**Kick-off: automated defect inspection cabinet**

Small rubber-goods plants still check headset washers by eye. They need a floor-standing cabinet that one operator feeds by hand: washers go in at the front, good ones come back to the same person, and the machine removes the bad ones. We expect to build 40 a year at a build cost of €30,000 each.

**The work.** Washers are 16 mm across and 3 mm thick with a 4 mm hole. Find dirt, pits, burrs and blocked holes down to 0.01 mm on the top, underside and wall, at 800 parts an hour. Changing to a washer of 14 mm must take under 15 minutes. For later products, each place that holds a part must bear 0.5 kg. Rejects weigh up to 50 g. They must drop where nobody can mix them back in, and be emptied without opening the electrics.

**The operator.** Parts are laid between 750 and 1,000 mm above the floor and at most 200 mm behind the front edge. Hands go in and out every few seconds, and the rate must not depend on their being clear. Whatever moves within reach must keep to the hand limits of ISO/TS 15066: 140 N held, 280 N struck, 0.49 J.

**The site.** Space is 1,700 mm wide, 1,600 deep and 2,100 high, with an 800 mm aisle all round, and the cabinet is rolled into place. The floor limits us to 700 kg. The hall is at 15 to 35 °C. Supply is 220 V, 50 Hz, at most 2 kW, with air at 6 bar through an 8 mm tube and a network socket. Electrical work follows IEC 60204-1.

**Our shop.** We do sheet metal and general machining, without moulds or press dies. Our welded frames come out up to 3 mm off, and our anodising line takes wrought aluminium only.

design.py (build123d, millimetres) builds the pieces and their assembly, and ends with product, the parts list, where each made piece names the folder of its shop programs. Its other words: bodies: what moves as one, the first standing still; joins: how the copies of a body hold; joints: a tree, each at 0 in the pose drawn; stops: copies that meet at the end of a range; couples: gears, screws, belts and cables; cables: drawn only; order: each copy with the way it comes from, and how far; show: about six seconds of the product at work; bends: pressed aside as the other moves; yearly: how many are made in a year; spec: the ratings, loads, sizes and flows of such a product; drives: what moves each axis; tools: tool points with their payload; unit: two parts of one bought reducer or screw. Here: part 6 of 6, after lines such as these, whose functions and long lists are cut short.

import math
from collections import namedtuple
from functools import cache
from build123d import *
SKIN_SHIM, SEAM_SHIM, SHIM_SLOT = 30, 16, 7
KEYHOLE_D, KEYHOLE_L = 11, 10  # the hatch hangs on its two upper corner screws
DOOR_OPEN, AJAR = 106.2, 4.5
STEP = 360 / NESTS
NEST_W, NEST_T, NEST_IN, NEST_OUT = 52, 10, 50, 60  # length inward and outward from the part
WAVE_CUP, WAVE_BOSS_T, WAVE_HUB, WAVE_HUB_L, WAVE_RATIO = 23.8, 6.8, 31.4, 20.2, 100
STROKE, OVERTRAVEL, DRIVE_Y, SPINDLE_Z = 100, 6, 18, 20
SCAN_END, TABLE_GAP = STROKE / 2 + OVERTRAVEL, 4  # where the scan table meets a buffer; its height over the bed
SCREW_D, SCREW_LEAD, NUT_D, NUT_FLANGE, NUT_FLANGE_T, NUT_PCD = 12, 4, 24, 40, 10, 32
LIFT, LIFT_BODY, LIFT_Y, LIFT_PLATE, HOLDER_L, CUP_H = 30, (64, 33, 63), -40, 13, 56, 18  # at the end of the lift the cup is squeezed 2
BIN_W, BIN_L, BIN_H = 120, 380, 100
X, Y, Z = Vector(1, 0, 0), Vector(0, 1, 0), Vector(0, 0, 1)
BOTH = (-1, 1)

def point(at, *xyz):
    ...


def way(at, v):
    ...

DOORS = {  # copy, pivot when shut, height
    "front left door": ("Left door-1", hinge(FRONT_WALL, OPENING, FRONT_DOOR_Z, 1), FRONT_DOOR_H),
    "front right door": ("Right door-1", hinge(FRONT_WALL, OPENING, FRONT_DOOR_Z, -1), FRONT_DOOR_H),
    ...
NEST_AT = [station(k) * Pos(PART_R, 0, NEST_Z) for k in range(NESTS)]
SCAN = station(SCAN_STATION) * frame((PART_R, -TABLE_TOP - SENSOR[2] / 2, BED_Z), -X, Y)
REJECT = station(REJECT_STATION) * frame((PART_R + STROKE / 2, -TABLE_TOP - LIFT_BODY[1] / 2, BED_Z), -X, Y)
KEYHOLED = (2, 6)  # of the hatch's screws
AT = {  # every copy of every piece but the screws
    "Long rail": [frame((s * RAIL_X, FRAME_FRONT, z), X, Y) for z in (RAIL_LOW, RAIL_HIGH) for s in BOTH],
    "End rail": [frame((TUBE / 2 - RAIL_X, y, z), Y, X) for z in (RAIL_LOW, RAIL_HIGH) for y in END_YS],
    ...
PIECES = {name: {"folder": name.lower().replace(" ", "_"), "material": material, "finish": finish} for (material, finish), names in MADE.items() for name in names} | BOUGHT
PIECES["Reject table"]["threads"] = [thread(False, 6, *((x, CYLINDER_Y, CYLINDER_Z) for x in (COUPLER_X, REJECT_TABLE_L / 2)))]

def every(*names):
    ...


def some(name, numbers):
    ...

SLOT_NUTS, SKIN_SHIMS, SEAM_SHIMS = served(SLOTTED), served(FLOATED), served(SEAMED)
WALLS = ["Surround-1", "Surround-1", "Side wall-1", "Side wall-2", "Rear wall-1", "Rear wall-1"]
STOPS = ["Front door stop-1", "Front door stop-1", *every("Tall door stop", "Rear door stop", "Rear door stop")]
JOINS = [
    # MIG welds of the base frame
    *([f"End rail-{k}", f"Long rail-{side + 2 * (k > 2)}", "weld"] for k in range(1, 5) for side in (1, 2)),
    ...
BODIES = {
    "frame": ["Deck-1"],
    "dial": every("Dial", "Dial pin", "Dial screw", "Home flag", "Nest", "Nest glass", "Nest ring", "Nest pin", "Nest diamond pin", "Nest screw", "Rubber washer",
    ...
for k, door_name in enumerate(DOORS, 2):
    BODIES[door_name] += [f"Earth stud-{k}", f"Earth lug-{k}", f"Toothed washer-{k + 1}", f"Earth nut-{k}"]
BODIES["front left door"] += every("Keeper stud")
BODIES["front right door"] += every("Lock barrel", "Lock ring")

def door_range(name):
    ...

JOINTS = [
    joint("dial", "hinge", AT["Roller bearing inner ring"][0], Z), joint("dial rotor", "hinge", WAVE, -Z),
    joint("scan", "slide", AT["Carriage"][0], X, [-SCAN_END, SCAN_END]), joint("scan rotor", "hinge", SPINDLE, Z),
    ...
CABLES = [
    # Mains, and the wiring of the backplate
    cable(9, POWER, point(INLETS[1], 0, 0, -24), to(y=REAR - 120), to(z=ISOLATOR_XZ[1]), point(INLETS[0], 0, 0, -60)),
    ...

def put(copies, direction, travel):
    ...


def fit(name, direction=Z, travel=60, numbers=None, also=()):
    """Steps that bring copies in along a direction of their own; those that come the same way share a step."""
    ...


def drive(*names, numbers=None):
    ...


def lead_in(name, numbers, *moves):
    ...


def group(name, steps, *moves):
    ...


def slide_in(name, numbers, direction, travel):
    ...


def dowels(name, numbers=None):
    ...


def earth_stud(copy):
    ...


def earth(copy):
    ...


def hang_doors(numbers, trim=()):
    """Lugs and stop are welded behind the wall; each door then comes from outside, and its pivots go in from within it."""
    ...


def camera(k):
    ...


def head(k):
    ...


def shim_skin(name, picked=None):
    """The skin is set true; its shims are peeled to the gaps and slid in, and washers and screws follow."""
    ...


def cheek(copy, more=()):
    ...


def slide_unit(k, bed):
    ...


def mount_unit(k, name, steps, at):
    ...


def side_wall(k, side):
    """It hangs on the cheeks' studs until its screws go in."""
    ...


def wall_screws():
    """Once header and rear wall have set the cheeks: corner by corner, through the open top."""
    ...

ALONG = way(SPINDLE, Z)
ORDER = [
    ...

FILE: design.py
    *group("side light", [*put("Side light shelf", Z, 10), *put("Side light", -Z, 20), *drive("Side light screw")], Z * 30), *drive("Side shelf screw"),
    *mount_unit(1, "scan slide", [
        *slide_unit(1, "Scan bed"), *dowels("Block"), *fit("Proximity switch", Z, 50, [2, 3]), *fit("Switch nut", Z, 40, [2, 3]),
        *group("spindle", [
            *put("Scan table", Z, 10), *put(every("Ball screw", "Ball nut"), -ALONG, 200), *drive("Ball nut screw"),
            *group("bearing block", [*put("Bearing block", Z, 10), *fit("Buffer", Z, 15, [1]), *fit("Thrust bearing outer ring", -Z, 30, [1], also=["Thrust bearing inner ring"]),
                                     *fit("Thrust bearing outer ring", -Z, 30, [2], also=["Thrust bearing inner ring"]), *put("Bearing retainer", -ALONG, 10), *drive("Retainer screw")], -ALONG * 80),
            *put("Lock nut", -ALONG, 40),
            *group("end block", [*put("End block", Z, 10), *fit("Buffer", Z, 15, [2]), *fit("End bearing outer ring", -Z, 20, also=["End bearing inner ring"])], ALONG * 50), *put("Coupling", -ALONG, 30),
            *group("scan motor", [*put("Motor plate", Z, 10), *put(every("Scan motor", "Scan motor rotor"), -ALONG, 40), *drive("Scan motor screw")], -ALONG * 40)], way(SCAN, Z) * 40),
        *drive("Block screw", "Scan table screw"),
        *fit("Profile sensor"), *drive("Sensor screw")], SCAN),
    *mount_unit(2, "reject picker", [
        *slide_unit(2, "Reject bed"), *dowels("Cylinder"), *put("Cylinder plate", way(REJECT, Z), 50), *drive("Cylinder plate screw"), *fit("Transfer cylinder", -Z, 60, also=["Transfer rod"]),
        *fit("Nose nut", Z, 40), *fit("Rod nut", -Z, 20), *fit("Floating joint", -Z, 20), *fit("Reject table", X, 30), *drive("Reject table screw"),
        *fit("Lift cylinder", -Y, 40, also=["Lift slider"]), *drive("Lifter screw"), *fit("Cup holder", -Z, 15), *fit("Vacuum cup", -Z, 15)], REJECT),
    *slide_in("Wall screw", range(12), Z, 1000),
    *group("bridge", [*put("Bridge", Z, 10), *dowels("Hood")], Z * 30), *drive("Bridge screw"),
    *group("rear beam", [*put(["Beam-1"], Z, 10), *slide_in("Hanger screw", range(2), X, 720)], Y * 60),
    *group("top beams", [*put(some("Beam", (2, 3)), Z, 10), *slide_in("Roof screw", range(6), X, 1300), *slide_in("Upper panel screw", range(4), X, 1300)], Z * 60), *drive("Beam screw"), *put("Tie", Z, 100), *drive("Tie screw"),
    *group("hanger", [*put("Hanger", Z, 10), *fit("Guide pin", -Z, 20, [2])], -Y * 40), *drive("Hanger screw"),
    *group("side cameras", [*put("Camera carrier", Z, 10), *put("Side slide", Z, 20), *drive("Carrier screw"),
                            *put("Camera bracket", -Z, 20), *drive("Bracket screw"), *(step for k in range(3, 7) for step in camera(k)), *drive("Side camera screw")], -Y * 200),
    *fit("Drag pad", Z, 10), *fit("Drag washer", Z, 10), *fit("Wave washer", Z, 10), *fit("Drag screw", Z, 25), *fit("Clamp knob", Z, 20, [2]),
    *group("hood", [*put("Hood", Z, 10), *fit("Hood nut", Z, 8), *put(every("Left wing", "Right wing"), -Y, 40), *put("Hood plate", Y, 50), *head(1), *head(2), *put("Head grommet", Y, 50),
                    *group("bay sensor", [*put("Bay bracket", Z, 10), *fit("Bay sensor", -Z, 10), *drive("Bay sensor screw")], -Z * 20), *drive("Bay bracket screw")], -Y * 400), *drive("Hood screw"),
    *put("Smoked pane", Y, 60), *fit("Pane bush", Z, 10), *drive("Pane screw", "Pane corner screw"),
    *put("Upper panel", Y, 60), *put("Upper panel grommet", Y, 30), *drive("Upper panel screw"),
    *group("surround", [*put("Surround", Z, 10), *put("Plinth", -Z, 20), *earth_stud("Surround-1"), *earth("Surround-1"), *hang_doors((0, 1), lead_in("Lintel strip", [1], Y * 2, -Z * 30, -Y * 30)),
                        *fit("Lock barrel", Z, 60, also=["Lock plug", "Lock key"]), *fit("Lock ring", -Z, 40),
                        *fit("Lock cam", -Z, 10), *drive("Cam screw"), *put("Trim band", -Y, 10)], -Y * 220), *shim_skin("Surround screw"),
    *fit("USB socket", Z, 40), *fit("Panel nut", -Z, 30, [11]),
    *group("counter", [*put("Counter", Z, 10), *put("Guard", Z, 60), *put("Guard top", Z, 10)], -Y * 600), *drive("Counter screw"),
    *fit("Seam shim", X, 2 * SEAM_SHIM, SEAM_SHIMS["Counter side screw"]), *drive("Counter side screw", "Guard screw"),
    *cheek("Left cheek-1", put(["Trim strip-1"], -Y, 10)),
    *cheek("Right cheek-1", [*put("Box band", -X, 30), *put("Box plate", -Y, 20), *put(["Trim strip-2"], -Y, 10), *put("Box label", -Y, 20), *put("Box spacer", Y, 70), *drive("Label screw"),
                             *put("Selector", -Y, 60), *(step for k, name in enumerate(("Start", "Pause", "Reset", "Light")) for step in put([f"Button barrel-{k + 1}", f"{name} button-1"], -Y, 60)),
                             *put(every("Stop barrel", "Stop button"), -Y, 60), *fit("Panel nut", -Z, 70, range(1, 7)), *put("Box cover", Y, 10), *drive("Box cover screw")]),
    *cheek("Left cheek-2"), *cheek("Right cheek-2"), *side_wall(1, -1), *side_wall(2, 1),
    *group("screen", [*put("Fascia frame", Z, 10), *put("Fascia", -Y, 10), *put("Monitor", Y, 90), *put("Monitor strap", Y, 60), *drive("Monitor screw")], -Y * 260),
    *(step for s, two in zip(BOTH, ((1, 2), (3, 4))) for step in lead_in("Fascia screw", two, -s * X * 30, Y * 41, Z * 460)),
    *group("header", [*put("Header", Z, 10), *put(every("Lamp foot", "Lamp lens"), -Y, 20), *fit("Lamp nut", -Z, 20)], -Y * 220),
    *(step for s, two in zip(BOTH, ((1, 2), (3, 4))) for step in lead_in("Header screw", two, -s * X * 60, Y * 143, Z * 200)),
    *group("rear wall", [*put("Rear wall", Z, 10), *fit("Hatch nut", Z, 8), *fit("Lintel nut", Z, 8), *earth_stud("Rear wall-1"), *earth("Rear wall-1"),
                         *hang_doors((4, 5)), *fit("Door switch", -Z, 50, [3, 4]), *fit("Switch nut", Z, 30, [6, 7]),
                         *put(every("Isolator", "Mains inlet", "Air inlet", "Network socket"), Y, 80), *fit("Panel nut", -Z, 70, range(7, 11))], Y * 120),
    *drive("Rear deck screw"), *(step for s, two in zip(BOTH, ((1, 2), (3, 4))) for step in lead_in("Rear top screw", two, s * X * 60, -Y * 60, Z * 200)),
    *shim_skin("Rear screw"), *wall_screws(),
    *drive("Hatch screw", numbers=KEYHOLED),
    *group("hatch", [*put("Hatch", Z, 10), *earth_stud("Hatch-1"), *earth("Hatch-1"), *fit("Fan"), *drive("Fan screw"), *fit("Hatch handle"), *drive("Handle screw")], Z * KEYHOLE_L, Y * 60),
    *drive("Hatch screw", numbers=[k for k in range(1, 7) if k not in KEYHOLED]),
    *put("Roof", Z, 60), *drive("Roof screw", "Lintel screw"),
    *group("bin", [*put("Reject bin", Z, 10), *put("Pull cup", Z, 100), *put("Bin front", Y, 10), *put("Bin magnet", Y, 10),
                   *fit("Bin lock barrel", Z, 60, also=["Bin lock plug", "Bin lock key"]), *fit("Bin lock ring", -Z, 40), *fit("Bin lock cam", -Z, 10), *drive("Bin cam screw")], Y * (BIN_L + 20)), *put("Rubber washer", Z, 6)]

STEP_SECONDS = 1.8
CYCLE = [{"move": {"dial": STEP, "scan": -STROKE / 2}, "seconds": STEP_SECONDS, "steady": True}, {"light": True, "seconds": 0.3},
         {"move": {"scan": STROKE / 2, "transfer": STROKE}, "seconds": 1}, {"move": {"lift": LIFT}, "seconds": 0.4}, {"move": {"lift": 0}, "seconds": 0.4}, {"move": {"transfer": 0, "scan": 0}, "seconds": 0.6}]

product = {
    "name": "Automated defect inspection cabinet",
    "yearly": 40,
    "pieces": PIECES,
    "bodies": BODIES,
    "joins": JOINS,
    "joints": JOINTS,
    "stops": [*({"joint": name, "at": at, "between": [copy, other]} for (name, (copy, *_)), stop, wall in zip(DOORS.items(), STOPS, WALLS) for at, other in zip(door_range(name), (stop, wall))),
              *({"joint": "scan", "at": s * SCAN_END, "between": ["Scan table-1", buffer]} for s, buffer in zip(BOTH, every("Buffer")))],
    "couples": [{"follows": "dial rotor", "drive": "dial", "ratio": -WAVE_RATIO, "between": ["Wave generator-1", "Flexspline-1"], "unit": True},
                {"follows": "scan rotor", "drive": "scan", "ratio": -360 / SCREW_LEAD, "between": ["Ball screw-1", "Ball nut-1"], "unit": True}],
    "bends": [["Vacuum cup-1", "Rubber washer-1"]],
    "drives": [{"joint": "dial", "by": ["Dial motor-1", "Dial motor rotor-1"], "rated": 137, "peak": 333, "speed": 10},
               {"joint": "scan", "by": ["Scan motor-1", "Scan motor rotor-1"], "rated": 450, "peak": 1300, "speed": 200},
               {"joint": "transfer", "by": ["Transfer cylinder-1", "Transfer rod-1"], "rated": 73, "peak": 104, "speed": 300},
               {"joint": "lift", "by": ["Lift cylinder-1", "Lift slider-1"], "rated": 63, "peak": 90, "speed": 200}],
    "tools": [{"on": "Nest-1", "at": list(point(NEST_AT[0], 0, 0, NEST_T)), "payload_kg": 0.5},
              {"on": "Vacuum cup-1", "at": list(point(AT["Vacuum cup"][0], 0, 0, -CUP_H)), "payload_kg": 0.05}],
    "cables": CABLES,
    "order": ORDER,
    "show": [{"move": {"left side door": -AJAR}, "seconds": 0.4}, *CYCLE, {"move": {"dial": 2 * STEP}, "seconds": STEP_SECONDS, "steady": True}],
    "spec": {"grams": 600000, "volts": 220, "watts": 2000},
}
